We weld steel frames and brackets in small batches and can't find enough welders to man the cells.
We want a floor-standing six-axis MIG welding robot arm; the controller and the welding source stand in cabinets of their own.

1. Volume: 400 robots a year.
2. Rating: 6 kg on the tool flange at a reach of 2012 mm, measured from the turning axis to the wrist centre. The fourth, fifth and sixth axes must hold 16, 16 and 13 N m.
3. Speed: at least 140°/s on the first three axes and 270°/s on the wrist axes.
4. Travel: at least 150° each way at the base, and 180° each way at the torch.
5. The wire tip must return to a point within ±0.1 mm.
6. Welding: 300 A at 35 % duty with 1.2 mm wire. The robot carries its own wire, on spools S300 of EN ISO 544, up to 103 mm wide. No wire stand on the floor.
7. Our torches have a mount with a 44 mm spigot, six M4 screws on a 57 mm circle and a hole for a 4 mm pin, 28.5 mm from the centre and midway between two screws. Their cable is 20 mm thick, with a 32 mm nut at its end.
8. The torch must work inside frames, where a loose torch cable would catch.
9. Our pedestals are 500 mm square, with four M16 anchors on a 360 mm square and two 12 mm dowels, 190 mm forward of centre and 140 mm to each side.
10. Supply: 220 V, with no more than 5.4 kW of motors in all.
11. Environment: spatter, grinding dust and splashes; IP54.
12. If one of the first three axes overruns its travel at full speed, no large part may be damaged.
13. Mass: at most 350 kg with feeder, wire and torch. It is placed by hoist.
14. Axis positions must survive a power cut. With the power off, a worker needs 10 minutes to change any backup battery, and nothing may be lost.

## Design

**Two metres of arm without a balancer**

I start at the shoulder, because the reach decides it. I put the shoulder 175 mm in front of the turning axis, make the lower arm 780 mm long, and set the forearm's axis 200 mm above the elbow with 1038 mm to the wrist centre. The elbow-to-wrist line is then √(200² + 1038²) = 1057 mm, and 175 + 780 + 1057 = 2012 mm.

At full stretch I estimate 55 kg of lower arm at 0.35 m from the shoulder, 31 kg of elbow and feeder at 0.83 m, 16 kg of forearm at 1.48 m, 3 kg of wrist at 1.84 m and the 6 kg load at 2.0 m. That is 86 kg m, or about 850 N m. A 1.8 kW motor gives 11.5 N m, and 11.5 × 111 × 0.8 = 1020 N m at the joint. The reducer is rated at 1078 N m. A spring balancer or a parallel link would relieve the motor, but the joint holds the arm without one, and either would take room behind the shoulder, where the spool goes. I leave both out.

The elbow carries about 230 N m by the same sum. A 1 kW motor gives 4.77 × 105 × 0.8 = 400 N m there, within the reducer's 412.

The lower arm is a hollow ductile iron casting with 10 mm walls. Aluminium looks lighter, but it has 70 GPa against about 170, so equal stiffness in the same outline needs walls of about 24 mm. The weight saving nearly vanishes, and a beam 110 mm deep would have only 62 mm left inside for the harness. From the elbow outward I do use aluminium A356, since each kilogram there hangs on a long lever.

**Keeping the middle of the base open**

Power, signals, gas, air and welding current all pass the first joint: ten leads and hoses. With the motor on the axis they would have to wrap round the outside of the drum. I use a hollow reducer instead, with a 60 mm tube up its middle, and stand the motor beside it. A 26-tooth pinion drives a 79-tooth gear, so the ratio is 79/26 × 36.75 = 112 and 3000 rpm gives 161°/s. The leads have 660 mm free to twist. At 165° that is 250° a metre, and I buy leads rated for 360.

The same reducer's bearings carry the arm. The shoulder's peak torque of 2550 N m, plus 111 kg × 9.81 × 0.175 m = 190 N m, makes about 2740 N m against 3920 allowed. The difference is for inertia forces.

**A wrist with a hole through it**

An outside torch cable would be simpler, but it catches in frames. So the cable runs through the forearm, through the wrist and out of the flange, whose 44 mm bore also centres the torch. The fourth axis needs a hollow strain wave unit. Its bore holds a liner of 48 mm inside, and in that lies a 36/33 tube which passes the 32 mm nut. The gap of 6 mm between tube and liner takes the wrist motors' 5.5 mm leads.

The sixth axis can't have its motor at the flange. A 200 W motor is 112 mm long without its shaft, and from the fifth axis to the flange face I have 100 mm. Both wrist motors therefore lie across the forearm and drive by toothed belts under the side covers. The fifth axis has an 80 to 1 strain wave set. The sixth goes on through a 2 to 1 bevel pair and a 17-tooth pinion on an 80-tooth ring gear, 34 to 1 in all. At its 30 N m peak the ring gear's tooth carries 30/0.04 = 750 N on module 1, so these gears are case-hardened. The pinion sits in an eccentric cartridge that is turned until the play is nearly gone. What remains, 2.4 minutes of arc, is 0.04 mm at the wire, because the bent neck puts the nozzle about 55 mm off the axis.

The fourth axis has a 200 W motor too, which gives 0.64 × 80 × 0.8 = 41 N m. The wrist ratings are 41, 22 and 18 N m against the 16, 16 and 13 asked. With 6 kg, 16 N m allows a centre of mass 270 mm from the fifth axis.

The 50 mm² welding lead runs outside the lower arm under two clamps, to the feeder behind the elbow. At 300 × √0.35 = 177 A rms it carries 3.5 A/mm².

**Stopping it when the controls don't**

For the base I estimate 560 J at full speed. A polyurethane buffer for that, 52 mm across, would be some 40 mm long and cost about 15° of travel at each end, so a soft S355 pin, 28 mm thick, hangs down and meets a post in the base. At 345 MPa, the grade's least yield strength at that thickness, it yields at 345 × 28³/6 = 1.26 kN m, which over a 56 mm lever is 22.5 kN, and a bend of 25° absorbs about 550 J. It is replaced from above. The shoulder and elbow have polyurethane buffers on dogs of the lower arm, of 420 and 130 J, for an estimated 410 and 92 J.

**Making 400 a year**

The large housings are sand cast. Welded boxes would need many joints round the curved hubs and cable ways, and 400 pieces don't justify permanent moulds of this size. The castings get 1 to 1.5° of draft on most walls, cores for the rooms, and machining at seats, rims, pads and holes. Both pilots of the shoulder, and both of the elbow, are cut in one set-up, since they centre the motor's gear in its reducer. Flat plates and brackets are cut by laser, shafts and flanges turned, gaskets die-cut. Motors, reducers, bearings, belts, feeder and torch are bought.

Assembly goes from the floor up: the turret with its reducer onto the base, then motors, lower arm and elbow. The forearm and wrist are built on the bench with the fourth-axis unit and bolted in as one. The harness follows, then covers. Five axes are zeroed with a pin, 8 mm on the first three and 4 mm on the next two; a gauge sets the sixth. A backup cell sits behind a small hatch in the connector plate. A 0.47 F capacitor on its board, not drawn, bridges the change: 0.47 × (3.33 − 2.7)/0.0003 = 990 s, about 16 minutes.

**Against the brief**

- Volume: the processes suit 400 a year; not costed.
- 6 kg at 2012 mm: met by the sums above. Wrist moments: met.
- Speed: met, with 160, 160, 169, 301, 338 and 535°/s.
- Travel: met, ±165° at the base and ±210° at the torch.
- ±0.1 mm: to be tested. The sixth axis alone may use 0.04.
- 300 A at 35 % duty: to be tested for heat. S300 spools up to 103 mm wide: met, the holder's nut has its full thread on widths from 98 to 106 mm, and the 338 mm cover clears the 300 mm spool.
- Torch mount and cable: met, with the 44 mm bore, six M4 threads on 57 mm and a 4 mm pin 28.5 mm out, midway between two of them. The welding lead, the wire conduit and the loops of the harness run outside, but behind the forearm.
- Pedestal: met, the foot is 430 mm square, with 18 mm anchor holes on a 360 mm square and 12 mm dowel holes 190 mm forward and 140 mm to each side. The connector box overhangs at the rear.
- 5.4 kW at 220 V: met, with 5.28 kW. The six axis motors take 5.2 kW, and the feeder's 80 W motor runs on 24 V from the welding source. A 400 W motor on the fourth axis would miss it by 80 W.
- IP54: to be tested. The feeder has a closed, sealed lid, since the usual louvres are open 3.5 mm slots and would miss it. It may run hotter for that. Elsewhere gaskets and lip seals are there.
- Overrun: missed on all three axes. The shoulder's buffer has only 10 J in hand, and over its 15 mm of give, 164 mm from the axis, the arm's weight adds 850 × 15/164 = 78 J. A motor that still pushes at its peak adds 2550 × 15/164 = 233 J there. At the elbow it adds 1030 × 14/113 = 128 J, on top of 230 × 14/113 = 28 J from the weight, with 38 J in hand, and at the base 2400 × 24/156 = 369 J, where the pin is already some 10 J short. The rotors come on top. The buffers must be longer, which costs travel, and the pin must take more. The base's pin is spent each time.
- Mass: not shown. I estimate 318 kg for the arm and 22 kg for feeder, wire and torch, 340 kg in all, of which some 11 kg are leads, hoses and grease. That is only 3 % under the limit, with 10 kg of wire, and an S300 spool can hold 15. The first castings must be weighed, and thinned if they come out heavy. Placing by hoist: missed. The turret has threads for four M12 eye bolts; at 240 kg each, any two bear it. At full stretch it would tip on them: its centre of mass lies some 0.3 m forward, the eyes 0.17 m. It needs a folded lifting pose and slings on all four, from a frame wide enough to keep the front two off the shoulder motor and the lower arm, which stand right above those eyes. The harness's sleeve and the welding lead bow out there too. With the arm as drawn, the centre of mass lies some 0.3 m above the eyes, so slings that spread far could let it roll over. The pose, the frame and the slings' ways have to be worked out before it hangs on a hoist.
- Battery change: not shown. The 16 minutes become 13 with a capacitor 20 % under its mark, and a nearly spent cell may not charge it to 3.33 V. It has to be sized for the voltage at which the cell is due for changing.

Some weak spots stay open. The wrist axes have software limits only, so a lost zero could overwind their leads and the torch cable; the controller needs a second, independent limit for them. Moving the fifth axis turns the sixth a little, which the controller must correct. The turret's thick ring round the first reducer is hard to feed with metal and may hold a void, and several slim screw bosses on the forearm are thinly fed, so I'll section a first casting of each.

The way of lifting and the larger stops are still missing from the model that follows. They, the backup capacitor's size and the feeder's heat test hold up its release. Next I:

1. work out the lifting pose, the frame and the slings' ways, then try them on a hoist;
2. add the rotors to the sums for all three stops, then size the pin and the buffers;
3. test the closed feeder for heat;
4. size the backup capacitor for a cell that is due for changing.

design.py (build123d, millimetres) builds the pieces and their assembly, and ends with product, the parts list, where each made piece names the folder of its shop programs. Its other words: bodies: what moves as one, the first standing still; joins: how the copies of a body hold; joints: a tree, each at 0 in the pose drawn; couples: gears, screws, belts and cables; cables: drawn only; order: each copy with the way it comes from, and how far; show: about six seconds of the product at work; stands: false if it is held, hung or bolted down; mounted: what a wall, door or bench holds; yearly: how many are made in a year; spec: the ratings, loads, sizes and flows of such a product; drives: what moves each axis; tools: tool points with their payload. Part 1 of 6:

FILE: design.py
"""Six-axis MIG/MAG welding robot with a hollow wrist: 6 kg at 2012 mm."""
import math
from bisect import bisect
from collections import namedtuple
from functools import cache
from itertools import accumulate

from build123d import *


# ---------------------------------------------------------------- axes and pose
SHOULDER_X, SHOULDER_Z = 175, 515  # J2 from J1 and from the floor
ARM_LENGTH = 780  # J2 to J3
ELBOW_RISE = 200  # J3 to the J4 axis
FOREARM_LENGTH = 1038  # along J4 to the wrist centre
FLANGE_FACE = 100  # wrist centre to the tool flange
LEAN, PITCH, BEND = 12, 17, 74  # lower arm back from upright, forearm above level, wrist down from the forearm
J2, J3, J5 = (SHOULDER_X, SHOULDER_Z), (0, -ELBOW_RISE), (FOREARM_LENGTH, 0)  # x and z of each axis in the link that carries it
J1_RANGE, J2_RANGE, J3_RANGE = (-165, 165), (-100, 150), (-145, 80)  # from straight ahead, from upright, from square to the lower arm
STOP_MARGIN = 1  # degrees from the end of a range to its hard stop

ARM_AT = Pos(SHOULDER_X, 0, SHOULDER_Z) * Rot(0, -90 - LEAN, 0) * Rot(90, 0, 0)  # x toward J3, y to the rear, z outward
FORE_AT = Pos((ARM_AT * Pos(ARM_LENGTH, 0, 0)).position) * Rot(0, -PITCH, 0) * Pos(0, 0, ELBOW_RISE)  # x along J4
WRIST_AT = FORE_AT * Pos(FOREARM_LENGTH, 0, 0) * Rot(0, BEND, 0)  # x along J6

PITCH_OF = {3: 0.5, 4: 0.7, 5: 0.8, 6: 1, 8: 1.25, 10: 1.5, 12: 1.75, 14: 2}  # ISO coarse threads
CLEAR = {3: 3.4, 4: 4.5, 5: 5.5, 6: 6.6, 8: 9, 10: 11, 12: 13.5, 14: 15.5}  # clearance holes
HEAD = {3: (5.5, 2.5), 4: (7, 3), 5: (8.5, 4), 6: (10, 5), 8: (13, 6), 10: (16, 8), 12: (18, 10), 14: (21, 12)}  # ISO 4762: head, socket
SLIP = 0.02  # off the radius of a spigot
PILOT_PLAY = 0.08  # on the diameter of a large milled pilot for a bought unit
CLOSE_PLAY, CLOSE_SPIGOT = 0.015, 0.012  # over a pilot and under its spigot, where they centre a motor's gear in an RV reducer (0.03 allowed)
PRESS, LIGHT_PRESS = 0.02, 0.012  # interference on the diameter: of a large ring or a dowel, and of a small ring
DIAMOND_PLAY, PIN_END_PLAY = 0.03, 0.5  # off the head of a diamond pin; and at each of its ends, between the floors of the two blind holes that shut it in
RUN = 0.05  # between the fixed and the moving part of a bought unit
LEAD = 0.5  # lead-in chamfer
RAMP, RAMP_ANGLE = 3, 20  # the lead-in for an O-ring on a spigot, to ISO 3601-2
GASKET, GASKET_SQUEEZED = 1, 0.8  # flat rubber
ZERO_PIN, WRIST_ZERO_PIN = 8, 4  # at an axis's zero a pin of this size passes a hole or notch on each side of the joint
DRAFT, DEEP_DRAFT = 1.5, 1  # degrees, on cast walls and on deep ones
CORED = 3  # left on the radius of a bore that is cast, then machined
CAST_GRIP = 1  # rubber stands so far into a cast wall
WAYS = {"+X": (1, 0, 0), "-X": (-1, 0, 0), "+Y": (0, 1, 0), "-Y": (0, -1, 0), "+Z": (0, 0, 1), "-Z": (0, 0, -1)}
UP, DOWN = (Align.CENTER, Align.CENTER, Align.MIN), (Align.CENTER, Align.CENTER, Align.MAX)
CUT = Mode.SUBTRACT


# ---------------------------------------------------------------- places, sketches and features
def polar(radius, angle, centre=(0, 0)):
    return centre[0] + radius * math.cos(math.radians(angle)), centre[1] + radius * math.sin(math.radians(angle))


def circle_of(pcd, count, start=0, centre=(0, 0)):
    return [polar(pcd / 2, start + 360 * k / count, centre) for k in range(count)]


def grid_of(first, second, centre=(0, 0)):
    return [(centre[0] + a, centre[1] + b) for a in first for b in second]


def around(centre, points):
    return [(centre[0] + a, centre[1] + b) for a, b in points]


def lift(axis, level, point):
    """The point at a level of an axis; point gives the other two coordinates in their order."""
    k = "XYZ".index(axis[-1])
    return (*point[:k], level, *point[k:2])


def facing(way, level, point=(0, 0)):
    """A place on a face, its z pointing out of the face."""
    return Location(Plane(lift(way, level, point), x_dir=(0, 1, 0) if way[1] == "X" else (1, 0, 0), z_dir=WAYS[way]))


def spots(way, level, points):
    return [facing(way, level, p) for p in points]


def rounded_wire(corners, axis="Z", level=0, inset=0):
    """A closed outline through corners (a, b[, radius]), moved inward by inset."""
    pts = [Vector(*c[:2]) for c in corners]
    hand = math.copysign(1, sum(a.cross(b).Z for a, b in zip(pts, pts[1:] + pts[:1])))
    at, runs = (lambda p: lift(axis, level, (p.X, p.Y))), []
    for k, p in enumerate(pts):
        a, b = (p - pts[k - 1]).normalized(), (pts[(k + 1) % len(pts)] - p).normalized()
        turn = math.atan2(a.cross(b).Z, a.dot(b))
        left = Vector(-a.Y - b.Y, a.X + b.X).normalized()
        p = p + left * (hand * inset / math.cos(turn / 2))
        radius = max(corners[k][2] - inset * hand * math.copysign(1, turn), 1.5) if len(corners[k]) > 2 else 0
        reach, sag = radius * abs(math.tan(turn / 2)), radius * (1 / math.cos(turn / 2) - 1)
        runs.append((p - a * reach, p + left * math.copysign(sag, turn), p + b * reach) if radius else (p,))
    edges = []
    for run, following in zip(runs, runs[1:] + runs[:1]):
        edges += [Edge.make_three_point_arc(*map(at, run))] if len(run) > 1 else []
        edges.append(Edge.make_line(at(run[-1]), at(following[0])))
    return Wire(edges)


def oblong(a0, a1, b0, b1, radius=0):
    return [(a, b, radius)[:3 if radius else 2] for a, b in ((a0, b0), (a1, b0), (a1, b1), (a0, b1))]


def pear_wire(pear, axis="Z", level=0, inset=0):
    """Two circles (centre, radius, centre, radius) and their outer tangents."""
    c1, r1, c2, r2 = pear[0], pear[1] - inset, pear[2], pear[3] - inset
    way, spread = math.degrees(math.atan2(c2[1] - c1[1], c2[0] - c1[0])), math.degrees(math.acos((r1 - r2) / math.dist(c1, c2)))
    one, two = ([lift(axis, level, polar(r, way + t, c)) for t in turns] for c, r, turns in ((c1, r1, (spread, 180, -spread)), (c2, r2, (-spread, 0, spread))))
    return Wire([Edge.make_three_point_arc(*one), Edge.make_line(one[2], two[0]), Edge.make_three_point_arc(*two), Edge.make_line(two[2], one[0])])


def sketch(outline, axis="Z", level=0, inset=0):
    """The face inside a list of corners, or inside a pear."""
    return Face((pear_wire if isinstance(outline, tuple) else rounded_wire)(outline, axis, level, inset))


def slab(outline, axis, start, end, taper=0, edge=0, inset=0):
    """An outline extruded along an axis, with draft, and its far edge rounded."""
    way, face = Vector(WAYS[("+" if end > start else "-") + axis]), sketch(outline, axis, start, inset)
    face = face if face.normal_at().dot(way) > 0 else -face
    with BuildPart() as part:
        extrude(face, amount=abs(end - start) + 2 * bool(taper) + abs(end - start) * 0.05 * bool(taper), taper=taper)
        if taper:
            split(bisect_by=Plane(lift(axis, end, (0, 0)), z_dir=way), keep=Keep.BOTTOM)
        if edge:
            fillet(part.faces().sort_by(Axis((0, 0, 0), way))[-1].edges(), edge)
    return part.part


def drafted(outline, end, level, taper=DEEP_DRAFT, edge=0, inset=0):
    """An outline that narrows from a mould's parting at y = 0 to an end, and is true to size at a level."""
    return slab(outline, "Y", 0, end, taper, edge, inset - abs(level) * math.tan(math.radians(taper)))


def block(x0, x1, y0, y1, z0, z1):
    return Solid.make_box(x1 - x0, y1 - y0, z1 - z0, Plane((x0, y0, z0)))


def rod(d, axis, start, end, centre=(0, 0), taper=0):
    """A cylinder along an axis; with draft, a cone that narrows toward its end."""
    plane, length = Plane(facing(("+" if end > start else "-") + axis, start, centre)), abs(end - start)
    return Solid.make_cone(d / 2, d / 2 - length * math.tan(math.radians(taper)), length, plane) if taper else Solid.make_cylinder(d / 2, length, plane)


def half_section(corners):
    """A sketch (r, z[, radius]) to revolve about Z."""
    return sketch(corners, "Y")


def spun(corners, way, centre=(0, 0)):
    """A half section (r, level[, radius]) revolved about an axis through centre."""
    return facing("+" + way, 0, centre) * Solid.revolve(half_section(corners), 360, Axis.Z).rotate(Axis.Z, 37)


def stepped(outside, bore=(), lead=LEAD):
    """Half section of a turned piece. outside: the first z, then (diameter, z where it ends); bore likewise. Outer corners are chamfered."""
    def chain(steps):
        ends = [steps[0], *(z for _, z in steps[1:])]
        return [(d / 2, z) for (d, _), a, b in zip(steps[1:], ends, ends[1:]) for z in (a, b)]
    pts = chain(outside) + (chain(bore)[::-1] if bore else [(0, outside[-1][1]), (0, outside[0])])
    out = []
    for before, p, after in zip(pts[-1:] + pts, pts, pts[1:] + pts[:1]):
        a, b = Vector(*p) - Vector(*before), Vector(*after) - Vector(*p)
        size = min(lead, a.length / 3, b.length / 3)
        cut = p[0] > 0 and a.cross(b).Z > 0 and size >= 0.1
        out += [(round(q.X, 4), round(q.Y, 4)) for q in (Vector(*p) - a.normalized() * round(size, 1), Vector(*p) + b.normalized() * round(size, 1))] if cut else [p]
    return out


def drill(places, d, depth):
    with Locations(*places):
        Cylinder(d / 2, depth, align=DOWN, mode=CUT)


def tap(places, size, depth):
    """Blind threads; the core hole goes three pitches further."""
    core, floor = round((size - PITCH_OF[size]) / 0.05) * 0.025, -depth - 3 * PITCH_OF[size]
    with Locations(*places):
        add(Solid.revolve(half_section([(0, 0), (size / 2, 0), (size / 2, -depth), (core, -depth), (core, floor), (0, floor)]), 360, Axis.Z), mode=CUT)


def seat(place, d, depth):
    """A bore that something fits in, with its lead-in."""
    add(place * Solid.revolve(half_section([(0, 0), (d / 2 + LEAD, 0), (d / 2, -LEAD), (d / 2, -depth), (0, -depth)]), 360, Axis.Z), mode=CUT)


def pilot(d):
    return d + PILOT_PLAY


def close_pilot(d):
    return d + CLOSE_PLAY


def ramped_seat(place, d, depth):
    """A bore that an O-ring is pushed into."""
    mouth = d / 2 + RAMP * math.tan(math.radians(RAMP_ANGLE))
    add(place * Solid.revolve(half_section([(0, 0), (mouth, 0), (d / 2, -RAMP), (d / 2, -depth), (0, -depth)]), 360, Axis.Z), mode=CUT)


def o_ring_recess(ring):
    """Diameter and depth of the recess that squeezes an O-ring (bore, cord) by a quarter between two faces."""
    return ring[0] + 2.7 * ring[1], 0.75 * ring[1]


def sealed_seat(place, ring, d, depth):
    """A seat whose mouth holds an O-ring."""
    across, deep = o_ring_recess(ring)
    drill([place], across, deep)
    seat(place * Pos(0, 0, -deep), d, depth - deep)


def grease_port(places, depth):
    tap(places, 10, 12)
    drill(places, 8.5, depth)


def within(place, places):
    return [place * p for p in places]


def raised(places, height):
    return [p * Pos(0, 0, height) for p in places]


def threads(places, size, depth, male=False, pitch=None):
    return [{"male": male, "d": size, "pitch": pitch or PITCH_OF[size], "from": list(p.position), "to": list((p * Pos(0, 0, -depth)).position)} for p in places]


def tooth_angle(module, teeth, radius, backlash):
    """Half the angle that an involute tooth of 20 degrees fills at a radius."""
    pitch, base = module * teeth / 2, module * teeth / 2 * math.cos(math.radians(20))
    involute = lambda r: math.tan(math.acos(min(base / r, 1))) - math.acos(min(base / r, 1))
    return math.degrees((math.pi * module / 2 - backlash) / (2 * pitch) + involute(pitch) - involute(radius))


def tooth_gaps(module, teeth, backlash, z):
    """The gaps of a spur gear as sketches at height z; a tooth points along x."""
    pitch = module * teeth / 2
    root, low = pitch - 1.25 * module, max(pitch * math.cos(math.radians(20)), pitch - 1.25 * module)
    radii = [low, (2 * low + pitch + 1.2 * module) / 3, pitch + 1.2 * module]
    one = [(*polar(r, tooth_angle(module, teeth, r, backlash)), z) for r in radii]
    two = [(*polar(r, 360 / teeth - tooth_angle(module, teeth, r, backlash)), z) for r in radii]
    floor = [one[0], *([(x * root / low, y * root / low, z) for x, y, _ in (one[0], two[0])] if root < low else []), two[0]]
    gap = Face(Wire([Edge.make_three_point_arc(*one), Edge.make_line(one[2], two[2]), Edge.make_three_point_arc(*two), *(Edge.make_line(a, b) for a, b in zip(floor, floor[1:]))]))
    return [Rot(0, 0, 360 * k / teeth) * gap for k in range(teeth)]


def section(x, y0, y1, z0, z1, n, mid, slope, side):
    """The outline across X at x: y0 to y1 wide at height mid, z0 to z1 high. n: 2 an ellipse, 3 full, 6 nearly square; (above, below) if they differ. Both halves lean in from mid by slope, the draft."""
    y, half, edges = (y0 + y1) / 2, (y1 - y0) / 2, []
    for high, power in zip((z1 - mid, z0 - mid), n if isinstance(n, tuple) else (n, n)):
        if abs(high) < 1e-6:
            edges.append(Edge.make_line((x, y1, mid), (x, y0, mid)))
            continue
        lean = min(slope * abs(high), 0.6 * half)
        turns = [k * math.pi / 400 for k in range(401)]
        rise = [abs(math.sin(t)) ** (2 / power) if 0 < k < 400 else 0 for k, t in enumerate(turns)]
        fine = [Vector(x, y + (half - lean * r) * math.copysign(abs(math.cos(t)) ** (2 / power), math.cos(t)), mid + high * r) for t, r in zip(turns, rise)]
        run = [0, *accumulate((b - a).length for a, b in zip(fine, fine[1:]))]
        spots = [(bisect(run, s := run[-1] * k / 12) - 1, s) for k in range(1, 12)]
        points = [fine[0], *(fine[i] + (fine[i + 1] - fine[i]) * ((s - run[i]) / (run[i + 1] - run[i])) for i, s in spots), fine[-1]]
        ways = [Vector(0, -lean, way * high).normalized() * (run[-1] / 12) for way in (1, -1)]
        edges.append(Edge.make_spline(points, ways, parameters=list(range(13)), scale=False))
    return Wire([edges[side < 0], Edge.make_line((x, y0, mid), (x, y1, mid))] if side else edges)


def rounded(s, depth, how):
    """Rows that close the end s over depth: a "dome", a barrel about "y" or "z" (which narrows at its tip, for draft), or "flat" with an edge of that radius."""
    x, y0, y1, z0, z1, n, mid = s
    y, out = (y0 + y1) / 2, []
    for f in (0.12, 0.2, 0.3, 0.4, 0.5, 0.6, 0.7, 0.8, 0.87, 0.93, 0.97, 0.99, 1):
        fy, fz = {"dome": (f, f), "y": (1, f), "z": (f, 1 - (1 - f) ** 4 * 1.3), "flat": (1, 1)}[how]
        edge = abs(depth) * (1 - f) * (how == "flat")
        out.append((x + depth * (1 - math.sqrt(1 - f * f)), y + (y0 - y) * fy + edge, y + (y1 - y) * fy - edge, mid + (z0 - mid) * fz + edge, mid + (z1 - mid) * fz - edge, n, mid))
    return out


def even(rows):
    """Rows at even steps, on curves that pass through the given ones and never overshoot them: a loft through uneven sections bulges."""
    flat = [(*r[:5], *(r[5] if isinstance(r[5], tuple) else (r[5], r[5])), r[6]) for r in rows]
    steps = [math.hypot(b[0] - a[0], max(abs(v - u) for u, v in zip(a[1:5], b[1:5]))) for a, b in zip(flat, flat[1:])]
    rates = [[(v - u) / h for u, v in zip(a, b)] for a, b, h in zip(flat, flat[1:], steps)]
    slopes = [rates[0], *([2 * p * q / (p + q) if p * q > 0 else 0 for p, q in zip(a, b)] for a, b in zip(rates, rates[1:])), rates[-1]]
    out, count = [], min(max(round(sum(steps) / 15), 20), 40)
    for i in range(count):
        s, k = i * sum(steps) / (count - 1), 0
        while k < len(steps) - 1 and s > steps[k]:
            s, k = s - steps[k], k + 1
        t, h = s / steps[k], steps[k]
        r = [(1 + 2 * t) * (1 - t) ** 2 * a + t * (1 - t) ** 2 * h * p + t * t * (3 - 2 * t) * b + t * t * (t - 1) * h * q for a, b, p, q in zip(flat[k], flat[k + 1], slopes[k], slopes[k + 1])]
        out.append((*r[:5], (r[5], r[6]), r[7]))
    return out


def laid(rows, wall, start, end, past):
    rows = [(*r[:5], r[5] if len(r) > 5 else 2.5, r[6] if len(r) > 6 else (r[3] + r[4]) / 2) for r in rows]
    if wall:
        slope = lambda k, i: (rows[min(k + 1, len(rows) - 1)][i] - rows[max(k - 1, 0)][i]) / (rows[min(k + 1, len(rows) - 1)][0] - rows[max(k - 1, 0)][0])
        rows = [(r[0], *(r[i] + wall * math.hypot(1, slope(k, i)) * (1 if i % 2 else -1) for i in range(1, 5)), *r[5:]) for k, r in enumerate(rows)]
    for way, how in ((1, start), (-1, end)):
        first, rest = (rows[0], rows[1:]) if way > 0 else (rows[-1], rows[-2::-1])
        first = (first[0] + way * (wall if how else -past * bool(wall)), *first[1:])
        rows = ((rounded(first, way * max(how[0] - wall, 1), how[1]) if how else [first]) + rest)[::way]
    return even(rows)


def body(rows, wall=0.0, start=None, end=None, side=0, past=1.0, draft=1.5, at=Plane.XY):
    """A smooth solid along X through rows (x, y0, y1, z0, z1, n, mid); n and mid may be left off; mid = z0 (a flat bottom) is for solid bodies with square or dome ends only.
    start, end: (depth, "dome", "y", "z" or "flat") closes that end inside the first or last x, round or with an edge radius, and the next row lies further in than depth; None cuts it square and leaves it open.
    With wall: the room inside, which runs past an open end. side: 1 or -1 gives only what lies above or below mid; a room then reaches 1 past it, so that a half shell is the one less the other. at: where X, Y and Z lie."""
    rows = [(*r[:6], r[6] - side * bool(wall)) for r in laid(rows, wall, start, end, past)]
    near = [(rows[max(k - 1, 0)], rows[min(k + 1, len(rows) - 1)]) for k in range(len(rows))]
    steep = [min(math.hypot(1, max(abs(b[1] - a[1]), abs(b[2] - a[2])) / (b[0] - a[0])), 4) for a, b in near]
    return Solid.make_loft([at * section(*r, math.tan(math.radians(draft)) * s, side) for r, s in zip(rows, steep)])


# ---------------------------------------------------------------- catalogue sizes of the bought units
Motor = namedtuple("Motor", "name face spigot spigot_h pcd screw flange stator brake encoder encoder_d shaft shoulder shaft_end key tip grams")
MOTOR_130 = Motor("AC servo motor 130 frame, 1.8 kW 220 V, 11.5 N m, 3000 rpm at most, with oil seal, 24 V brake, thermal protector and 17-bit absolute encoder", 130, 110, 6, 145, 8, 12, 128, 41, 32, 66, 22, 10, 55, 6, 6, 11000)
MOTOR_100 = Motor("AC servo motor 100 frame, 1 kW 220 V, 4.77 N m, 3000 rpm at most, with oil seal, 24 V brake, thermal protector and 17-bit absolute encoder", 100, 95, 5, 115, 8, 10, 112, 38, 30, 66, 19, 6, 40, 6, 6, 5600)
MOTOR_200 = Motor("AC servo motor 60 frame, 200 W 220 V, 0.64 N m, 5000 rpm at most, with 24 V brake, thermal protector and 17-bit absolute encoder", 60, 50, 3, 70, 4, 6.5, 60, 34, 18, 54, 11, 4, 30, 0, 0, 1300)
MOTOR_SEALS, MOTOR_SEAL_Z = {MOTOR_130: (28, 40, 7), MOTOR_100: (25, 40, 7)}, -2  # their faces are walls of grease rooms: a lip seal in the spigot keeps the grease from the brake
Reducer = namedtuple("Reducer", "name ratio flange_d flange body_d back front output_d face bore screw grams")
RV_120C = Reducer("RV cycloidal reducer 120C, hollow, 36.75 to 1, 1176 N m, with seals and main bearings for a moment of 3920 N m", 36.75, 250, 22, 199, 16, 48, 170, 56, 64, 10, 19500)
RV_110E = Reducer("RV cycloidal reducer 110E, 111 to 1, 1078 N m, with main bearings and seals", 111, 244, 20, 208, 30, 35, 182, 43, 31, 10, 17400)
RV_40E = Reducer("RV cycloidal reducer 40E, 105 to 1, 412 N m, with main bearings and seals", 105, 190, 16, 160, 24, 31, 140, 39, 25, 8, 9300)
J1_CASE_BOLTS, J2_CASE_BOLTS, J3_CASE_BOLTS = circle_of(233, 14, 11), circle_of(226, 12, 15, J2), circle_of(175, 16, 0, J3)
J4_FIXED_D, J4_OUTPUT_D, J4_BORE, J4_FIXED_BOLTS = 118, 143, 54, circle_of(102, 12, 15)  # hollow strain wave unit, size 32
Bearing = namedtuple("Bearing", "name bore outside width rollers grams")
J1_GEAR_BEARING = Bearing("thin section ball bearing 6816, 80 x 100 x 10, 12.7 kN", 80, 100, 10, False, 150)
J5_BEARING = Bearing("crossed roller bearing RB4010, 40 x 65 x 10, preloaded, 10.6 kN", 40, 65, 10, True, 150)
J6_BEARING = Bearing("crossed roller bearing RB6013, 60 x 90 x 13, preloaded, 24.3 kN", 60, 90, 13, True, 300)
FAR_BEARING = Bearing("sealed ball bearing 6809-2RS, 45 x 58 x 7", 45, 58, 7, False, 40)
BEARING_6900, BEARING_684 = Bearing("BEARING 6900", 10, 22, 6, False, 10), Bearing("BEARING 684", 4, 9, 4, False, 1)
SEALED_608, SEALED_688 = Bearing("sealed ball bearing 608-2RS, 8 x 22 x 7", 8, 22, 7, False, 12), Bearing("sealed ball bearing 688-2RS, 8 x 16 x 5", 8, 16, 5, False, 4)
J1_TUBE_SEAL, J4_SEAL, J5_SEAL, J6_REAR_SEAL, J6_FRONT_SEAL = (60, 80, 8), (36, 47, 7), (45, 60, 5), (50, 62, 5), (70, 80, 7)  # shaft, bore, width
J5_SHAFT_SEAL, CROSS_SHAFT_SEAL = (10, 18, 4), (8, 18, 4)  # between the wrist's greased gears and its dry belts
Buffer = namedtuple("Buffer", "d height plate stud length")  # polyurethane on a steel plate with a stud; it takes 6.6 J a cm3 at half its height
J2_BUFFER, J3_BUFFER = Buffer(52, 32, 2, 10, 10), Buffer(30, 30, 2, 8, 8)  # 420 and 130 J, for the 410 and 92 J of motion at full speed, reach and load; the weight and a motor that still pushes add 311 and 156 J, so both must be longer
MOTOR_130_RING, MOTOR_100_RING, TUBE_RING, CARRIER_RING = (110, 2), (95, 2), (60, 2), (74, 3)  # O-rings: bore, cord
CARRIER_RECESS = 80, 2.25  # its ring bears on the outer wall
BELT_PITCH, BELT_WIDTH, BELT_LAND, BELT_BACK = 3, 9, 0.38, 0.8  # HTD 3M
PULLEY_FLANGE, PULLEY_FACE, PULLEY_HUB = 1.2, 12.7, 5.3  # the face is over both flanges
PLATE_SIDE, PLATE_THICK, PLATE_SLOTS = 84, 6, (34, 36)  # the plate that carries a 60 frame motor and tensions its belt


def pitch_radius(teeth):
    return teeth * BELT_PITCH / (2 * math.pi)


def centre_distance(belt):
    length, r1, r2 = belt[0], pitch_radius(belt[1]), pitch_radius(belt[2])
    distance = length / 2
    for _ in range(20):
        a = math.asin((r1 - r2) / distance)
        distance = (length - r1 * (math.pi + 2 * a) - r2 * (math.pi - 2 * a)) / (2 * math.cos(a))
    return distance


def plate_holes(motor):
    return grid_of((-PLATE_SLOTS[0], PLATE_SLOTS[0]), (-PLATE_SLOTS[1], PLATE_SLOTS[1]), motor)


# ---------------------------------------------------------------- base
FOOT, FOOT_TOP, FOOT_RELIEF = 430, 28, 140
BASE_PARTING, DRUM_D, DRUM_TOP, BASE_TOP = 14, 424, 156, 165
DECK, DECK_PAD, CARRIER_SEAT, DECK_BOSS = (45, 60), 42, 64, 67  # heights
BOX_REAR, BOX_HALF, BOX_BOTTOM, BOX_TOP = -300, 110, 12, 154  # connector box
BOX_ROOT = [(-213, -138, 14), (-163, -138, 40), (-136, -160), (-136, 160), (-163, 138, 40), (-213, 138, 14)]  # where the box blends into the drum
ANCHORS, ANCHOR_HOLE = grid_of((-180, 180), (-180, 180)), 18  # for M16
BASE_DOWELS, DOWEL_D = [(190, 140), (190, -140)], 12
DRAINS, FIXTURE_HOLE = circle_of(300, 6, 30), 6.6
CARRIER_BOLTS = circle_of(138, 9, 20)  # RV-120C carrier
CARRIER_DOWEL, CARRIER_DOWEL_D, CARRIER_DOWEL_SEAT, CARRIER_DOWEL_TOP = (72, 0), 8, 52, 73.5  # clocks the carrier, so that its grease port meets the base's
DECK_PAD_D, DECK_BOSS_D = 178, 192  # the faced rings under and on the deck
BASE_EARTH, BASE_EARTH_FACE, BASE_EARTH_D = (-20, 130), -254, 18  # a boss in the connector box, faced and bare of paint
TUBE_D, TUBE_FLANGE, TUBE_TOP, TUBE_SCREWS = 60, 96, 228, circle_of(80, 3)
PLATE_SCREWS = grid_of((-100, 100), (26, 83, 140))
CABLE_WINDOW = oblong(-75, 75, 20.5, DECK[0] - 0.5, 8)  # from the connector box to the room under the deck
BOX_MOUTH, PANEL_X = oblong(-92, 92, 20, BOX_TOP - 12), BOX_REAR - GASKET_SQUEEZED  # the connector plate lies on a gasket
J1_ZERO = (-235, 0)
J1_INLET_ANGLE, J1_INLET_R, J1_INLET_Z, J1_INLET_PLUG, J1_INLET_BORE, J1_INLET_RIB = 120, 76, 53, 14, 12.5, 30  # J1's grease goes in under the reducer
J1_INLET, J1_PORT, PORT_D = Rot(0, 0, J1_INLET_ANGLE) * facing("+X", DRUM_D / 2, (0, J1_INLET_Z)), polar(J1_INLET_R, J1_INLET_ANGLE), 8
J1_INLET_DEPTH = DRUM_D / 2 - J1_INLET_R + PORT_D / 2 + 1
# J1's hard stop: a soft steel pin hangs from the turret and meets a post cast to the base's wall. It yields at 23 kN, bends by 25 degrees under the 560 J of an overrun
# at full speed, reach and load, and is then changed from above, under the tub's lid. A motor that still pushes adds 369 J, so the pin must take more
STOP_PIN_AT, STOP_PIN_D, STOP_PIN_TIP, POST_R, POST_TOP = (-156, 0), 28, 83, (136, 200), 112
POST_ANGLE = math.radians(180 - J1_RANGE[1] - STOP_MARGIN)
STOP_POST = [(r, side * (r * math.tan(POST_ANGLE) - STOP_PIN_D / 2 / math.cos(POST_ANGLE)), 4) for side in (-1, 1) for r in POST_R[::-side]]


@cache
def base_casting(stock=0):
    foot, box = oblong(-FOOT / 2, FOOT / 2, -FOOT / 2, FOOT / 2, 30), oblong(BOX_REAR - 30, -150, -BOX_HALF, BOX_HALF, 12)
    with BuildPart() as part:
        add(slab(foot, "Z", BASE_PARTING, FOOT_TOP, DRAFT, 2.5))
        add(slab(foot, "Z", BASE_PARTING, -stock, DRAFT))
        blend = spun([(0, FOOT_TOP - 1), (DRUM_D / 2 + 10, FOOT_TOP - 1), (DRUM_D / 2 + 9, FOOT_TOP + 0.2), (DRUM_D / 2, FOOT_TOP + 0.6, 8), (DRUM_D / 2 - 1.5, FOOT_TOP + 11), (0, FOOT_TOP + 11)], "Z")
        add(blend & slab(foot, "Z", FOOT_TOP - 2, FOOT_TOP + 12, 8, inset=2))  # from the drum into the foot's corners
        add(slab(oblong(-FOOT_RELIEF / 2, FOOT_RELIEF / 2, -250, 250), "Z", 4, -10, -45), mode=CUT)
        add(slab(box, "Z", BASE_PARTING, BOX_TOP, DRAFT, 6))
        add(slab(box, "Z", BASE_PARTING, BOX_BOTTOM, DRAFT))
        add(slab(BOX_ROOT, "Z", BASE_PARTING, DRUM_TOP - 1, DRAFT, 3))
        split(bisect_by=Plane.YZ.offset(BOX_REAR - stock))
        (y0, z0), _, (y1, z1), _ = BOX_MOUTH
        add(slab(oblong(-310, -150, y0, y1, 10), "Z", z0, z1, edge=8), mode=CUT)
        add(spun([(0, BASE_PARTING), (DRUM_D / 2, BASE_PARTING), (DRUM_D / 2 - 3, DRUM_TOP, 1.5), (203, DRUM_TOP), (203, BASE_TOP + stock), (0, BASE_TOP + stock)], "Z"))
        add(slab(oblong(-243, -196, -30, 30, 8), "Z", BOX_TOP - 4, BASE_TOP + stock, DRAFT))  # pad under the turret's rim
        add(spun([(0, DECK_BOSS + stock), (94, DECK_BOSS + stock), (94.2, DECK_BOSS - 0.5), (98, DECK[1], 4), (188, DECK[1], 10), (192, 180), (0, 180)], "Z"), mode=CUT)
        add(spun([(0, -10), (192, -10), (190, DECK[0], 10), (86, DECK[0]), (84.5, DECK_PAD - 6), (0, DECK_PAD - 6)], "Z"), mode=CUT)
        add(slab(STOP_POST, "Z", DECK[1] - 2, POST_TOP, DRAFT, 2, (DECK[1] - POST_TOP) * math.tan(math.radians(DRAFT))))
        rib = J1_INLET * rod(J1_INLET_RIB, "Z", -14, J1_INLET_R + 4 - DRUM_D / 2)  # round the grease's way, from the wall into the boss
        add(rib - rod(DECK_BOSS_D, "Z", DECK_BOSS + stock, 100))
        add(rod(DECK_PAD_D, "Z", 20, DECK_PAD - stock), mode=CUT)
        add(rod(BASE_EARTH_D, "X", -200, BASE_EARTH_FACE - stock, BASE_EARTH))
        add(block(BASE_EARTH_FACE + 4, -200, BASE_EARTH[0] - 5, BASE_EARTH[0] + 5, BASE_EARTH[1], BOX_TOP - 6))  # its web to the roof
        add(slab(CABLE_WINDOW, "X", -220, -165), mode=CUT)
        add(rod(TUBE_D - 2 * CORED, "Z", 30, 80), mode=CUT)
    return part.part


def make_base():
    with BuildPart() as part:
        add(base_casting())
        seat(facing("+Z", DECK_BOSS), pilot(RV_120C.output_d), DECK_BOSS - CARRIER_SEAT)
        drill([facing("+Z", CARRIER_SEAT)], *CARRIER_RECESS)
        sealed_seat(facing("-Z", DECK_PAD), TUBE_RING, TUBE_D, 30)
        drill(spots("+Z", DECK_BOSS, CARRIER_BOLTS), CLEAR[12], 30)
        tap(spots("-Z", DECK_PAD, TUBE_SCREWS), 5, 12)
        drill(spots("+Z", DECK[1], DRAINS), FIXTURE_HOLE, 20)
        drill(spots("+Z", FOOT_TOP, ANCHORS), 34, 1)
        drill(spots("+Z", FOOT_TOP, ANCHORS), ANCHOR_HOLE, FOOT_TOP)
        drill(spots("+Z", FOOT_TOP, BASE_DOWELS), DOWEL_D, FOOT_TOP)
        tap(spots("-X", BOX_REAR, PLATE_SCREWS), 5, 12)
        tap([facing("-X", BASE_EARTH_FACE, BASE_EARTH)], 4, 8)
        drill([facing("+Z", BASE_TOP, J1_ZERO)], ZERO_PIN, 12)
        drill([facing("+Z", CARRIER_SEAT, CARRIER_DOWEL)], CARRIER_DOWEL_D - PRESS, CARRIER_SEAT - CARRIER_DOWEL_SEAT + PIN_END_PLAY)
        drill([J1_INLET], J1_INLET_PLUG, 16)
        add(J1_INLET * spun([(0, 0), (J1_INLET_BORE / 2, 0), (J1_INLET_BORE / 2, -J1_INLET_DEPTH), (0, -J1_INLET_DEPTH - 0.3 * J1_INLET_BORE)], "Z"), mode=CUT)
        drill([facing("+Z", CARRIER_SEAT, J1_PORT)], PORT_D, CARRIER_SEAT - J1_INLET_Z)
    return part.part


# ---------------------------------------------------------------- turret (its mould is parted at y = 0)
DISC_D, DISC_UNDER, DISC_TOP, TUB_TOP, TURRET_WALL = 496, 168, 183, 297, 14
HOOD = [(178, -208, 208, -208, 208, 2, 0), (240, -207, 211, -207, 207, 2, 0), (297, -206, 228, -190, 205, 2.05, 0), (338, -190, 244, -118, 150, 2.4, 0),
        (385, -130, 264, -82, 70, 3, 0), (430, -70, 284, -73, 22, 3.6, 0), (470, -40, 292, -70, 12, 4, 0)]  # z, x, x, y, y, fullness, widest line
HOOD_AT = Plane((0, 0, 0), x_dir=(0, 0, 1), z_dir=(0, 1, 0))
HOOD_REAR = [(-260, TUB_TOP), (-34, TUB_TOP, 6), (6, 412), (60, 480), (-260, 480)]
HOOD_FAR = [(-260, TUB_TOP + 1), (105, TUB_TOP + 1, 60), (220, 424, 40), (330, 424), (330, 490), (-260, 490)]  # room for the motors
SHOULDER_LUG, LUG_STEP, LUG_FACE = [(4, 404, 6), (110, 420), (110, 500), (48, 485), (4, 457, 6)], -55, -113  # beside the shoulder
STOP_FACE = (50, 467), (4, 438)  # J2's rear stop is the step in that lug
STOP_LUG = [*SHOULDER_LUG[:2], (110, 480), STOP_FACE[0], (*STOP_FACE[1], 6)]
# A wedge-shaped dog on the lower arm has a buffer on each side: one comes down flat on that face, the other on a ledge on the hood at the forward end of the range
J2_DOG_AT = Rot(0, 0, J2_RANGE[0] - STOP_MARGIN - 90) * Location(Plane((Vector(*STOP_FACE[0]) + Vector(*STOP_FACE[1])) / 2 - Vector(*J2), x_dir=Vector(*STOP_FACE[1]) - Vector(*STOP_FACE[0]), z_dir=(0, 0, 1)))
J2_DOG_TIP, J2_DOG_LEDGE, J2_BUFFER_Y, J2_DOG_WEDGE = 61, 117, 88, 26  # from the middle plane; and the angle between its faces
J2_BUFFERS = [J2_DOG_AT * Pos(*at) * Rot(0, 0, angle) * facing("+Y", 0, (0, J2_BUFFER_Y)) for at, angle in (((6, -J2_BUFFER.height), 0), ((12, -62), 180 - J2_DOG_WEDGE))]
J2_DOG_PIN = tuple((J2_DOG_AT * Pos(2, -45)).position)[:2]
J2_ZERO, J2_ZERO_FACE = (J2[0] - J2_DOG_PIN[1], J2[1] + J2_DOG_PIN[0]), -54  # in an ear that the dog faces when the arm is upright
LEDGE_AT = Pos(J2[0], 0, J2[1]) * Rot(90, 0, 0) * Rot(0, 0, 90 - J2_RANGE[1] - STOP_MARGIN) * J2_BUFFERS[1] * Pos(0, J2_BUFFER_Y, J2_BUFFER.height) * Rot(0, 180, 0)  # x along its face, z out of it
LEDGE, LEDGE_BACKING, LEDGE_FOOT = oblong(-27, 25, -30, 0, 6), oblong(-85, 26, -34, 44, 12), -41
LEDGE_RELIEF = [(146, -120), (146, -84), (166, -56, 14), (260, -56), (260, -120)]  # the buffers' way over the hood: radius from J2, and y
J1_SEAT, J1_PILOT_TOP, J1_GEAR_ROOM, J1_BEARING, J1_SEAL, J1_MOTOR_SEAT = 120, 140, (168, 182), 183, 195, 215  # heights, and the gear room's diameter before its top
J1_MODULE, J1_TEETH, J1_PINION_TEETH, J1_MOTOR_ANGLE = 2, 79, 26, 86
J1_MOTOR = polar(J1_MODULE * (J1_TEETH + J1_PINION_TEETH) / 2, J1_MOTOR_ANGLE)
J1_PINION_ROOM = 62, 149  # diameter, floor; a boss under the turret keeps the full wall round it
J2_MOTOR_PAD = 194
SHOULDER_D, SHOULDER_NEAR, J2_SEAT, J2_PILOT_END, J2_MOTOR_SEAT = 264, -81, -77, -44, 4  # y
CABLE_BOX = [(-115, 203, 14), (142, 203, 17), (94, TUB_TOP + 2, 20), (-115, TUB_TOP + 2, 5)]
CABLE_BOX_FACE, SLEEVE_D, SLEEVE_EXIT = -214, 30, (112, -194, 260)
CABLE_PLATE_SCREWS = [(-71, 210), (16, 210), (103, 210), (-107, 291), (-20, 292), (62, 292)]
SPOOL_PAD, SPOOL_PAD_FACE, SPOOL_PAD_SCREWS = oblong(-72, 48, 204, 292, 12), 214, grid_of((-50, 26), (222, 272))
LIFT_HOLES, LIFT_THREAD, LIFT_EAR = circle_of(480, 4, 45), 12, 18  # for four eye bolts DIN 580 M12, 54 across, each 240 kg on a slanted sling; the disc swells round them
LIFT_SEATS, LIFT_SEAT_D, LIFT_SEAT_Z, LIFT_SEAT_H = circle_of(540, 4, 45), 100, DISC_TOP - 2, 10  # faced from the rim for their collars
TUB_FLOOR, TUB_DRAINS = 192, [polar(168, a) for a in (30, 135, 205, 235, 335)]
STOP_PIN_SPIGOT, STOP_PIN_FLANGE, STOP_PIN_SEAT, STOP_PIN_SCREWS = 46, (68, 6), 204, circle_of(57, 2, 90)
LID_CENTRE, LID_R, LID_FRONT, LID_T = (-7, 7.5), 197, -62, 1.5
TUB_SCREWS = [polar(LID_R - 7, 180 + a, LID_CENTRE) for a in (-69, -43, 0, 43, 69)]
LEAD_EYE, LEAD_EYE_X, CLAMP_LENGTH = (-122, 236), 60, 16  # y and z, and the front of the eye that grips J1's leads on the turret
SCOOP, SCOOP_DEPTH, SCOOP_END = [(150, 212, 6), (176, 212, 16), (200, 243, 18), (160, 326, 10), (112, 300, 6)], 4, -88  # in the hood, where the sleeve leaves; its nose is blunted
SLOT_AT, SLOT = Pos(SLEEVE_EXIT[0], 0, SLEEVE_EXIT[2]) * Rot(0, -30, 0), oblong(-240, SLEEVE_EXIT[1] + 19, -19, 19, 18)
J1_PLUG, J2_PLUG = polar(66, 198), polar(77, 270, J2)  # grease goes in on one side of a reducer and out on the other


def hood_body(wall=0):
    return body(HOOD[:-1] if wall > 0 else HOOD, wall, draft=DEEP_DRAFT, at=HOOD_AT)


@cache
def turret_casting(stock=0):
    with BuildPart() as hood:
        add(hood_body())
        add(slab(SCOOP, "Y", SCOOP_END, -230, -DEEP_DRAFT, inset=0.5) - hood_body(SCOOP_DEPTH), mode=CUT)
        add(drafted(CABLE_BOX, CABLE_BOX_FACE - stock, CABLE_BOX_FACE, inset=1) & block(-200, 200, -250, -110, 190, 320))
        add(drafted(SPOOL_PAD, SPOOL_PAD_FACE + stock, SPOOL_PAD_FACE))
        add(hood_body(TURRET_WALL), mode=CUT)
        add(LEDGE_AT * slab(LEDGE_BACKING, "Y", LEDGE_FOOT, -110, -DRAFT) & hood_body(SCOOP_DEPTH + 1))  # the wall behind the relief
        add(spun(LEDGE_RELIEF, "Y", J2) & LEDGE_AT * block(-70, 40, -120, 0, -2, 110), mode=CUT)
        add(LEDGE_AT * drafted(LEDGE, LUG_FACE, -J2_BUFFER_Y, edge=3) - hood_body(TURRET_WALL - 3))
        add(slab(HOOD_REAR, "Y", -186, 260), mode=CUT)
        add(slab([(-260, TUB_TOP), (-118, TUB_TOP), (-118, 340), (-260, 340)], "Y", -240, -180), mode=CUT)
        add(slab(HOOD_FAR, "Y", 0, 260), mode=CUT)
        add(slab(CABLE_BOX, "Y", -230, -130, DEEP_DRAFT, inset=13.7), mode=CUT)
        add(SLOT_AT * slab(SLOT, "X", -25, 25), mode=CUT)
    with BuildPart() as part:
        add(hood.part)
        add(spun([(0, J1_SEAT - stock), (130, J1_SEAT - stock), (130.1, J1_SEAT + 0.5), (142, DISC_UNDER, 8), (DISC_D / 2, DISC_UNDER), (DISC_D / 2, DISC_TOP, 2), (219, DISC_TOP + 2, 14),
                  (202, 204), (186, TUB_FLOOR, 10), (104, TUB_FLOOR, 8), (96, J1_MOTOR_SEAT - 3, 8), (0, J1_MOTOR_SEAT - 3)], "Z"))
        brim = spun([(240, DISC_UNDER), (270, DISC_UNDER), (270, DISC_TOP - 1.7), (240, DISC_TOP + 0.3)], "Z")
        add([slab(((0, 0), DISC_D / 2 - 3, hole, LIFT_EAR), "Z", DISC_UNDER - 1, DISC_TOP + 1) & brim for hole in LIFT_HOLES])
        add([drafted(oblong(200, 252, DISC_UNDER + 1, 189, 3), side * 35, 35, DRAFT, 2) for side in (-1, 1)])  # front lug
        add(slab(oblong(J1_MOTOR[0] - 68, J1_MOTOR[0] + 68, J1_MOTOR[1] - 68, J1_MOTOR[1] + 68, 14), "Z", 185, J1_MOTOR_SEAT + stock, DRAFT, inset=-0.8))
        boss, under = J1_PINION_ROOM[0] / 2 + TURRET_WALL, J1_PINION_ROOM[1] - TURRET_WALL
        add(spun([(0, under), (boss, under, 6), (boss + 1, DISC_UNDER + 4), (0, DISC_UNDER + 4)], "Z", J1_MOTOR))
        add(rod(STOP_PIN_FLANGE[0] + 1, "Z", TUB_FLOOR - 2, STOP_PIN_SEAT + stock, STOP_PIN_AT, DRAFT))
        add(rod(TUBE_D + 20, "Z", 205, J1_MOTOR_SEAT - 1, taper=DRAFT))  # keeps water out of the well over the seal
        y, z = LEAD_EYE
        add(slab(oblong(y - 37, y + 37, TUB_FLOOR - 40, z + 37, 36), "X", LEAD_EYE_X + 2, LEAD_EYE_X - CLAMP_LENGTH - 2) - block(0, 100, -200, 0, 100, TUB_FLOOR - 4))
        add(rod(TUBE_D - 9, "X", LEAD_EYE_X + 3, LEAD_EYE_X - CLAMP_LENGTH - 3, LEAD_EYE), mode=CUT)
        add(rod(24, "Z", 205, J1_MOTOR_SEAT + stock, J1_PLUG, DRAFT))
        add(spun([(0, SHOULDER_NEAR), (SHOULDER_D / 2, SHOULDER_NEAR, 3), (SHOULDER_D / 2 + 1.5, 0), (J2_MOTOR_PAD / 2 + 0.5, J2_MOTOR_SEAT - 2), (J2_MOTOR_PAD / 2, J2_MOTOR_SEAT + stock), (0, J2_MOTOR_SEAT + stock)], "Y", J2))
        hub = rod(SHOULDER_D - 6, "Y", -130, 1, J2, DEEP_DRAFT)
        add([drafted(SHOULDER_LUG, LUG_STEP, LUG_STEP, edge=2) - hub, drafted(STOP_LUG, LUG_FACE, -J2_BUFFER_Y, edge=2, inset=0.01) - hub])
        add(drafted((J2_ZERO, 10, (J2_ZERO[0], J2[1] + 112), 14), J2_ZERO_FACE, J2_ZERO_FACE))
        bore, spigot, room = (d / 2 - CORED for d in (RV_110E.body_d, MOTOR_130.spigot, RV_120C.body_d))
        add(spun([(0, -100), (bore + 0.5, -100), (bore - 1.2, J2_PILOT_END + 6, 5), (60, -24, 8), (spigot, -18), (spigot - 0.6, 0), (spigot, 20), (0, 20)], "Y", J2), mode=CUT)
        add(spun([(0, 100), (room + 1, 100), (room, J1_PILOT_TOP - stock), (J1_GEAR_ROOM[0] / 2 + 1, J1_PILOT_TOP - stock), (J1_GEAR_ROOM[0] / 2, J1_GEAR_ROOM[1], 2), (33.5, J1_GEAR_ROOM[1]), (32.5, 230), (0, 230)], "Z"), mode=CUT)
    return part.part

def make_turret():
    with BuildPart() as part:
        add(turret_casting())
        ramped_seat(facing("-Z", J1_SEAT), pilot(RV_120C.body_d), J1_PILOT_TOP - J1_SEAT)
        seat(facing("-Z", J1_GEAR_ROOM[1]), J1_GEAR_BEARING.outside, J1_BEARING + J1_GEAR_BEARING.width - J1_GEAR_ROOM[1])
        drill([facing("-Z", J1_BEARING)], J1_GEAR_BEARING.outside - 7, J1_SEAL - J1_BEARING)
        seat(facing("-Z", J1_SEAL), J1_TUBE_SEAL[1], J1_TUBE_SEAL[2])
        tap(spots("-Z", J1_SEAT, J1_CASE_BOLTS), 10, 18)
        drill([facing("-Z", J1_SEAT, STOP_PIN_AT)], STOP_PIN_SPIGOT, STOP_PIN_SEAT - J1_SEAT)
        seat(facing("+Z", STOP_PIN_SEAT, STOP_PIN_AT), STOP_PIN_SPIGOT, 2)
        tap([Pos(*STOP_PIN_AT) * p for p in spots("+Z", STOP_PIN_SEAT, STOP_PIN_SCREWS)], 5, 12)
        sealed_seat(facing("+Z", J1_MOTOR_SEAT, J1_MOTOR), MOTOR_130_RING, pilot(MOTOR_130.spigot), 8)
        drill([facing("+Z", J1_MOTOR_SEAT, J1_MOTOR)], J1_PINION_ROOM[0], J1_MOTOR_SEAT - J1_PINION_ROOM[1])
        tap(spots("+Z", J1_MOTOR_SEAT, circle_of(MOTOR_130.pcd, 4, 45, J1_MOTOR)), 8, 16)
        grease_port([facing("+Z", J1_MOTOR_SEAT, J1_PLUG)], J1_MOTOR_SEAT - J1_GEAR_ROOM[1])
        drill(spots("-Z", LIFT_SEAT_Z, LIFT_SEATS), LIFT_SEAT_D, LIFT_SEAT_H)
        drill(spots("-Z", DISC_UNDER, LIFT_HOLES), LIFT_THREAD, 20)
        drill([facing("-Z", DISC_UNDER, J1_ZERO)], ZERO_PIN, 20)
        drill(spots("-Z", DISC_UNDER, TUB_DRAINS), FIXTURE_HOLE, TUB_FLOOR - DISC_UNDER + 1)
        tap(spots("+Z", TUB_TOP, TUB_SCREWS), 4, 8)
        drill([facing("-Y", SHOULDER_NEAR - 10, J2)], RV_110E.flange_d + 6, J2_SEAT - SHOULDER_NEAR + 10)
        ramped_seat(facing("-Y", J2_SEAT, J2), close_pilot(RV_110E.body_d), J2_PILOT_END - J2_SEAT)
        tap(spots("-Y", J2_SEAT, J2_CASE_BOLTS), 10, 18)
        drill([facing("-Y", J2_ZERO_FACE, J2_ZERO)], ZERO_PIN, 24)
        sealed_seat(facing("+Y", J2_MOTOR_SEAT, J2), MOTOR_130_RING, close_pilot(MOTOR_130.spigot), 26)
        grease_port([facing("+Y", J2_MOTOR_SEAT, J2_PLUG)], 40)
        tap(spots("+Y", J2_MOTOR_SEAT, circle_of(MOTOR_130.pcd, 4, 45, J2)), 8, 16)
        tap(spots("-Y", CABLE_BOX_FACE, CABLE_PLATE_SCREWS), 4, 10)
        tap(spots("+Y", SPOOL_PAD_FACE, SPOOL_PAD_SCREWS), 8, 13)
    return part.part


# ---------------------------------------------------------------- lower arm (z is the distance from the middle plane
ARM_PARTING, ARM_WALL = 132, 10
BEAM = [(0, -116, 123, 122, 178, (6, 6)), (60, -103, 127, 122, 206, (6, 6)), (136, -78, 126, 120, 230, (4.8, 6)), (211, -58, 125, 118, 237, (3, 6)),
        (301, -42, 124, 116, 236, (2.3, 6)), (393, -31, 121, 115, 230, (2.2, 6)), (482, -32, 118, 114, 224, (2.2, 6)), (554, -43, 116, 113, 220, (2.7, 6)),
        (625, -58, 112, 112, 215, (4, 6)), (696, -76, 106, 112, 198, (6, 6)), (780, -88, 93, 112, 160, (6, 6))]  # deep and full beside the windows, where the section is open
BEAM = [(*row, ARM_PARTING) for row in BEAM]
Hub = namedtuple("Hub", "centre radius boss face seat floor rim window")
SHOULDER_HUB = Hub((0, 0), 130, 100, 116, 120, 144, 186, ((0, 0), 114, (156, 27), 72))
ELBOW_HUB = Hub((ARM_LENGTH, 0), 99, 79, 101, 105, 130, 166, ((ARM_LENGTH, 0), 89, (658, 24), 62))
WINDOW_BRIM = Plane((0, 0, 170), z_dir=(-0.3, -0.06, 1))  # blunts the walls beside the shoulder's window
J2_ARM_BOLTS = [polar(r, group + a) for group in (0, 120, 240) for r, a in ((71, -17), (71, 0), (71, 17), (51, 0))]
J3_ARM_BOLTS = [(a, side * b) for side in (-1, 1) for a, b in ((-29, 41), (0, 43), (29, 41))]
SHOULDER_LAND = 200  # faced round the bolts
ARM_PLUGS = [(SHOULDER_HUB, (-76, 0)), (ELBOW_HUB, (ARM_LENGTH + 55, 0))]
GREASE_GROOVE = 8, 2  # width, depth: from a plug to the bore of its reducer
Pad = namedtuple("Pad", "centre top span")
SLEEVE_PADS = [Pad((192, 26), 146, 62), Pad((630, 27), 136, 62)]
SLEEVE_TAP, DOG_HOLE_D = 34, 5  # the first hole goes on through the dog, for the screw of the milling fixture
DOG_HOLE = SLEEVE_PADS[0].centre[0], SLEEVE_PADS[0].centre[1] - SLEEVE_PADS[0].span / 2
CABLE_PADS = [Pad((262, 41), 241, 40), Pad((544, 37), 224, 40)]
ARM_EARTH, ARM_EARTH_TAIL = (92, 3), (108, 3)  # the earth screw and the end of its lug's seat: bare of paint, under the harness
J2_DOG, J2_DOG_PLAN = [(-30, 126), (50, 126), (42, 76, 12), (28, J2_DOG_TIP, 4), (-12, J2_DOG_TIP, 4), (-22, 76, 12)], [(-32, -42), (52, -85), (52, -29), (-32, -29)]  # seen along its rear buffer, and along J2 with stock on its faces
ELBOW_LUGS = [(69, -115), (97, -253)]  # x and z on the elbow
# J3's dog is a wedge with a buffer on each side, which runs between the stop pins in the elbow's two lugs
J3_PIN_D, J3_DOG_TIP, J3_DOG_LEDGE, J3_BUFFER_AXIS = 20, 68, 101, (113, 84)  # the axis: from J3, and from the middle plane
J3_PIN_ANGLES = [math.degrees(math.atan2(z - J3[1], x)) % 360 - 90 - end - side * STOP_MARGIN for (x, z), end, side in zip(ELBOW_LUGS, J3_RANGE, (-1, 1))]  # at their stops, seen on the arm
J3_BUFFERS = [Pos(ARM_LENGTH, 0) * Rot(0, 0, angle) * facing(way, side * (J3_PIN_D / 2 + J3_BUFFER.height), J3_BUFFER_AXIS) for angle, way, side in zip(J3_PIN_ANGLES, ("-Y", "+Y"), (1, -1))]
J3_DOG_ANGLE, J3_DOG_R = 180 - sum(J3_PIN_ANGLES) / 2, 118  # from the arm; and the radius of its zero hole
J3_DOG_AT = Pos(ARM_LENGTH, 0) * Rot(0, 0, 180 - J3_DOG_ANGLE) * Pos(J3_DOG_R, 0)
J3_DOG = [(-14, -10, 3), (15, -25, 3), (15, 25, 3), (-14, 10, 3)]
J3_DOG_REACH = [(0, 60), (119, 60), (149, 90), (149, ARM_PARTING + 1), (0, ARM_PARTING + 1)]  # its tip is bevelled, to pass the feeder


def pad_holes(pads):
    return [facing("+Z", p.top, (p.centre[0], p.centre[1] + side * p.span / 2)) for p in pads for side in (-1, 1)]


def pad_outline(pad):
    return oblong(pad.centre[0] - 13, pad.centre[0] + 13, pad.centre[1] - pad.span / 2 - 11, pad.centre[1] + pad.span / 2 + 11, 4)


@cache
def arm_outside(stock=0):
    with BuildPart() as part:
        add(body(BEAM, -stock / 10, past=0))  # the casting is a little fuller, for dressing
        split(bisect_by=WINDOW_BRIM, keep=Keep.BOTTOM)
        for hub in (SHOULDER_HUB, ELBOW_HUB):
            add(spun([(0, hub.face - stock), (hub.boss - 0.1 * stock, hub.face - stock), (hub.boss + 0.1 * (hub.seat + 4 - hub.face), hub.seat + 4 - 1), (hub.radius - 1, hub.seat + 4, 5),
                      (hub.radius, ARM_PARTING), (hub.radius - 1, hub.rim, 6), (0, hub.rim)], "Z", hub.centre))
        for pad in CABLE_PADS:
            add(slab(pad_outline(pad), "Z", pad.top - 22, pad.top + stock, 3))
        add(J2_DOG_AT * (slab(J2_DOG, "Y", 0, -100) & slab(J2_DOG_PLAN, "Z", 127, J2_DOG_TIP - 1, DEEP_DRAFT, inset=-0.5)))
        add(J3_DOG_AT * slab(J3_DOG, "Z", ARM_PARTING, J3_DOG_TIP, DEEP_DRAFT, inset=-1.1) & spun(J3_DOG_REACH, "Z", ELBOW_HUB.centre))
    return part.part


@cache
def arm_windows():
    return [slab(hub.window, "Z", hub.floor - 4, 250, 1, inset=-1) for hub in (SHOULDER_HUB, ELBOW_HUB)]


@cache
def arm_room():
    """The harness's tunnel and the two hub pockets that it opens into."""
    with BuildPart() as part:
        add(body(BEAM[2:-1], ARM_WALL))
        add(arm_windows())
        for hub in (SHOULDER_HUB, ELBOW_HUB):
            add(rod(2 * hub.radius - 8, "Z", 100, hub.floor + 1, hub.centre), mode=CUT)
        for pad in SLEEVE_PADS:
            add(slab(pad_outline(pad), "Z", 110, pad.top), mode=CUT)
        add(slab(SHOULDER_HUB.window, "Z", 110, SHOULDER_HUB.floor - 4, inset=-4), mode=CUT)  # a thicker floor, which bears the dog
        add(J2_DOG_AT * slab(J2_DOG_PLAN, "Z", 110, SHOULDER_HUB.floor - 4, inset=-10), mode=CUT)
    return part.part


def make_lower_arm():
    with BuildPart() as part:
        add(arm_outside())
        add(arm_room(), mode=CUT)
        for hub, reducer, bolts, size in ((SHOULDER_HUB, RV_110E, J2_ARM_BOLTS, 10), (ELBOW_HUB, RV_40E, J3_ARM_BOLTS, 14)):
            seat(facing("-Z", hub.face, hub.centre), pilot(reducer.output_d), hub.seat - hub.face)
            drill([Pos(*hub.centre) * p for p in spots("+Z", hub.floor + 1, bolts)], CLEAR[size], 35)
        drill([facing("+Z", SHOULDER_HUB.floor + 1)], SHOULDER_LAND, 1)
        add(slab((ARM_EARTH, 4, ARM_EARTH_TAIL, 4), "Z", SHOULDER_HUB.floor, SHOULDER_HUB.floor + 1), mode=CUT)
        drill(spots("+Z", ELBOW_HUB.floor + 1, around(ELBOW_HUB.centre, J3_ARM_BOLTS)), HEAD[14][0] + 1.5, 1)
        for hub, plug in ARM_PLUGS:
            drill([facing("+Z", hub.floor + 1, plug)], 17.5, 1)
            grease_port([facing("+Z", hub.floor, plug)], 35)
            add(slab((hub.centre, GREASE_GROOVE[0] / 2, plug, GREASE_GROOVE[0] / 2), "Z", hub.seat - 1, hub.seat + GREASE_GROOVE[1]), mode=CUT)
        drill(pad_holes(SLEEVE_PADS), 6, SLEEVE_TAP)
        drill([facing("-Z", J2_DOG_TIP, DOG_HOLE)], DOG_HOLE_D, SLEEVE_PADS[0].top - J2_DOG_TIP)
        drill(pad_holes(CABLE_PADS), 5, 25)
        for places, buffer, ledge in ((J2_BUFFERS, J2_BUFFER, J2_DOG_LEDGE), (J3_BUFFERS, J3_BUFFER, J3_DOG_LEDGE)):
            for place in places:
                add(place * block(-50, 50, -60, 60, 0, 8) & block(0, ARM_LENGTH, -200, 200, 0, ledge), mode=CUT)  # the buffer's face
            tap(places, buffer.stud, buffer.length + 1)
        drill([facing("-Z", J2_DOG_TIP, J2_DOG_PIN), J3_DOG_AT * facing("-Z", J3_DOG_TIP)], ZERO_PIN, 8)
        tap([facing("+Z", SHOULDER_HUB.floor, ARM_EARTH)], 4, 8)
    return part.part


# ---------------------------------------------------------------- elbow (x along J4, its mould parted at y = 0
BARREL_D, ELBOW_REAR, ELBOW_FRONT = 152, 146, 301
J3_BARREL_D, J3_SEAT, J3_PILOT_END, J3_MOTOR_SEAT = 196, -66, -39, 4
NECK = [(52, -280), (296, -72), (290, -20), (152, -20), (152, -80, 10), (112, -96, 40), (70, -122), (0, -200)]
NECK_RIB = [(56, -283), (298, -75), (281, -54), (38, -262)]
NECK_POCKET = [(112, -208, 8), (246, -92, 8), (160, -92, 10), (82, -142, 8)]
NECK_BLISTER = [(152, -70), (144, -106, 16), (170, -134, 18), (192, -128, 16), (224, -96, 16), (224, -70)]
LUG_D, LUG_BUTTRESSES = 26, [(82, -143), (98, -226)]  # each lug leans toward the neck, the way in which its pin is struck
J3_PIN_SHANK, J3_PIN_DEPTH, J3_PIN_HEIGHT = 16, 40, 32
J3_ZERO = polar(J3_DOG_R, 270 - J3_DOG_ANGLE, J3)  # in a third lug, which the dog faces when the forearm is square to the arm
J4_ZERO, ZERO_NOTCH = (0, BARREL_D / 2 - 0.5), 6  # a notch on top of the housing and one on the root
J3_PLUG = polar(60, 270, J3)
EAR, EAR_FACE = [(-121, -121, 2), (-40, -120), (-40, -240), (-102, -226, 10), (-121, -203, 2)], -117  # carries the feeder's bracket
EAR_SCREWS = grid_of((-44, -16), (-132, -152, -194))
SIDE_OUTLINE = [(150, 79, 44), (299, 79, 56), (299, -72, 56), (150, -104, 44)]
SIDE_FACE, SIDE_TOP = -100, -176
SIDE_RIM, REAR_RIM = SIDE_FACE + GASKET_SQUEEZED, ELBOW_REAR + GASKET_SQUEEZED  # the housing's faces under the gaskets
SIDE_SCREWS = [(194, 70), (236, 70), (290, 18), (290, -22), (233, -77), (159, 24)]
J4_SEAT, J4_WALL, J4_BELT_ROOM, J4_PLATE_SEAT = 270, 256, 203, 211
J4_LAND, J4_HOLE = 116, 86  # faced for the washers of the reducer's screws; bored with its seat, 2 clear of its input hub
J4_BELT = (447, 80, 50)  # length, teeth on the axis, teeth on the motor
BULGE = ((0, 0), BARREL_D / 2 + 0.5, (126, 0), 52)
REAR_NOTCHES = (60, 110, 229, 300, -40, 40)
REAR_SCREWS = [polar(69.5, a) for a in REAR_NOTCHES[:4]] + [polar(45, a, BULGE[2]) for a in REAR_NOTCHES[4:]]
TOP_BOSSES, TOP_BOSS_FACE = [(177, 0), (249, 0)], 88
SIDE_FLOOR, ELBOW_BLOCK_SCREWS = -82, [(268, -20), (268, 20)]
LEAD_HOLE = oblong(185, 225, -38, -10, 13)  # for the J3 and J4 motors' leads
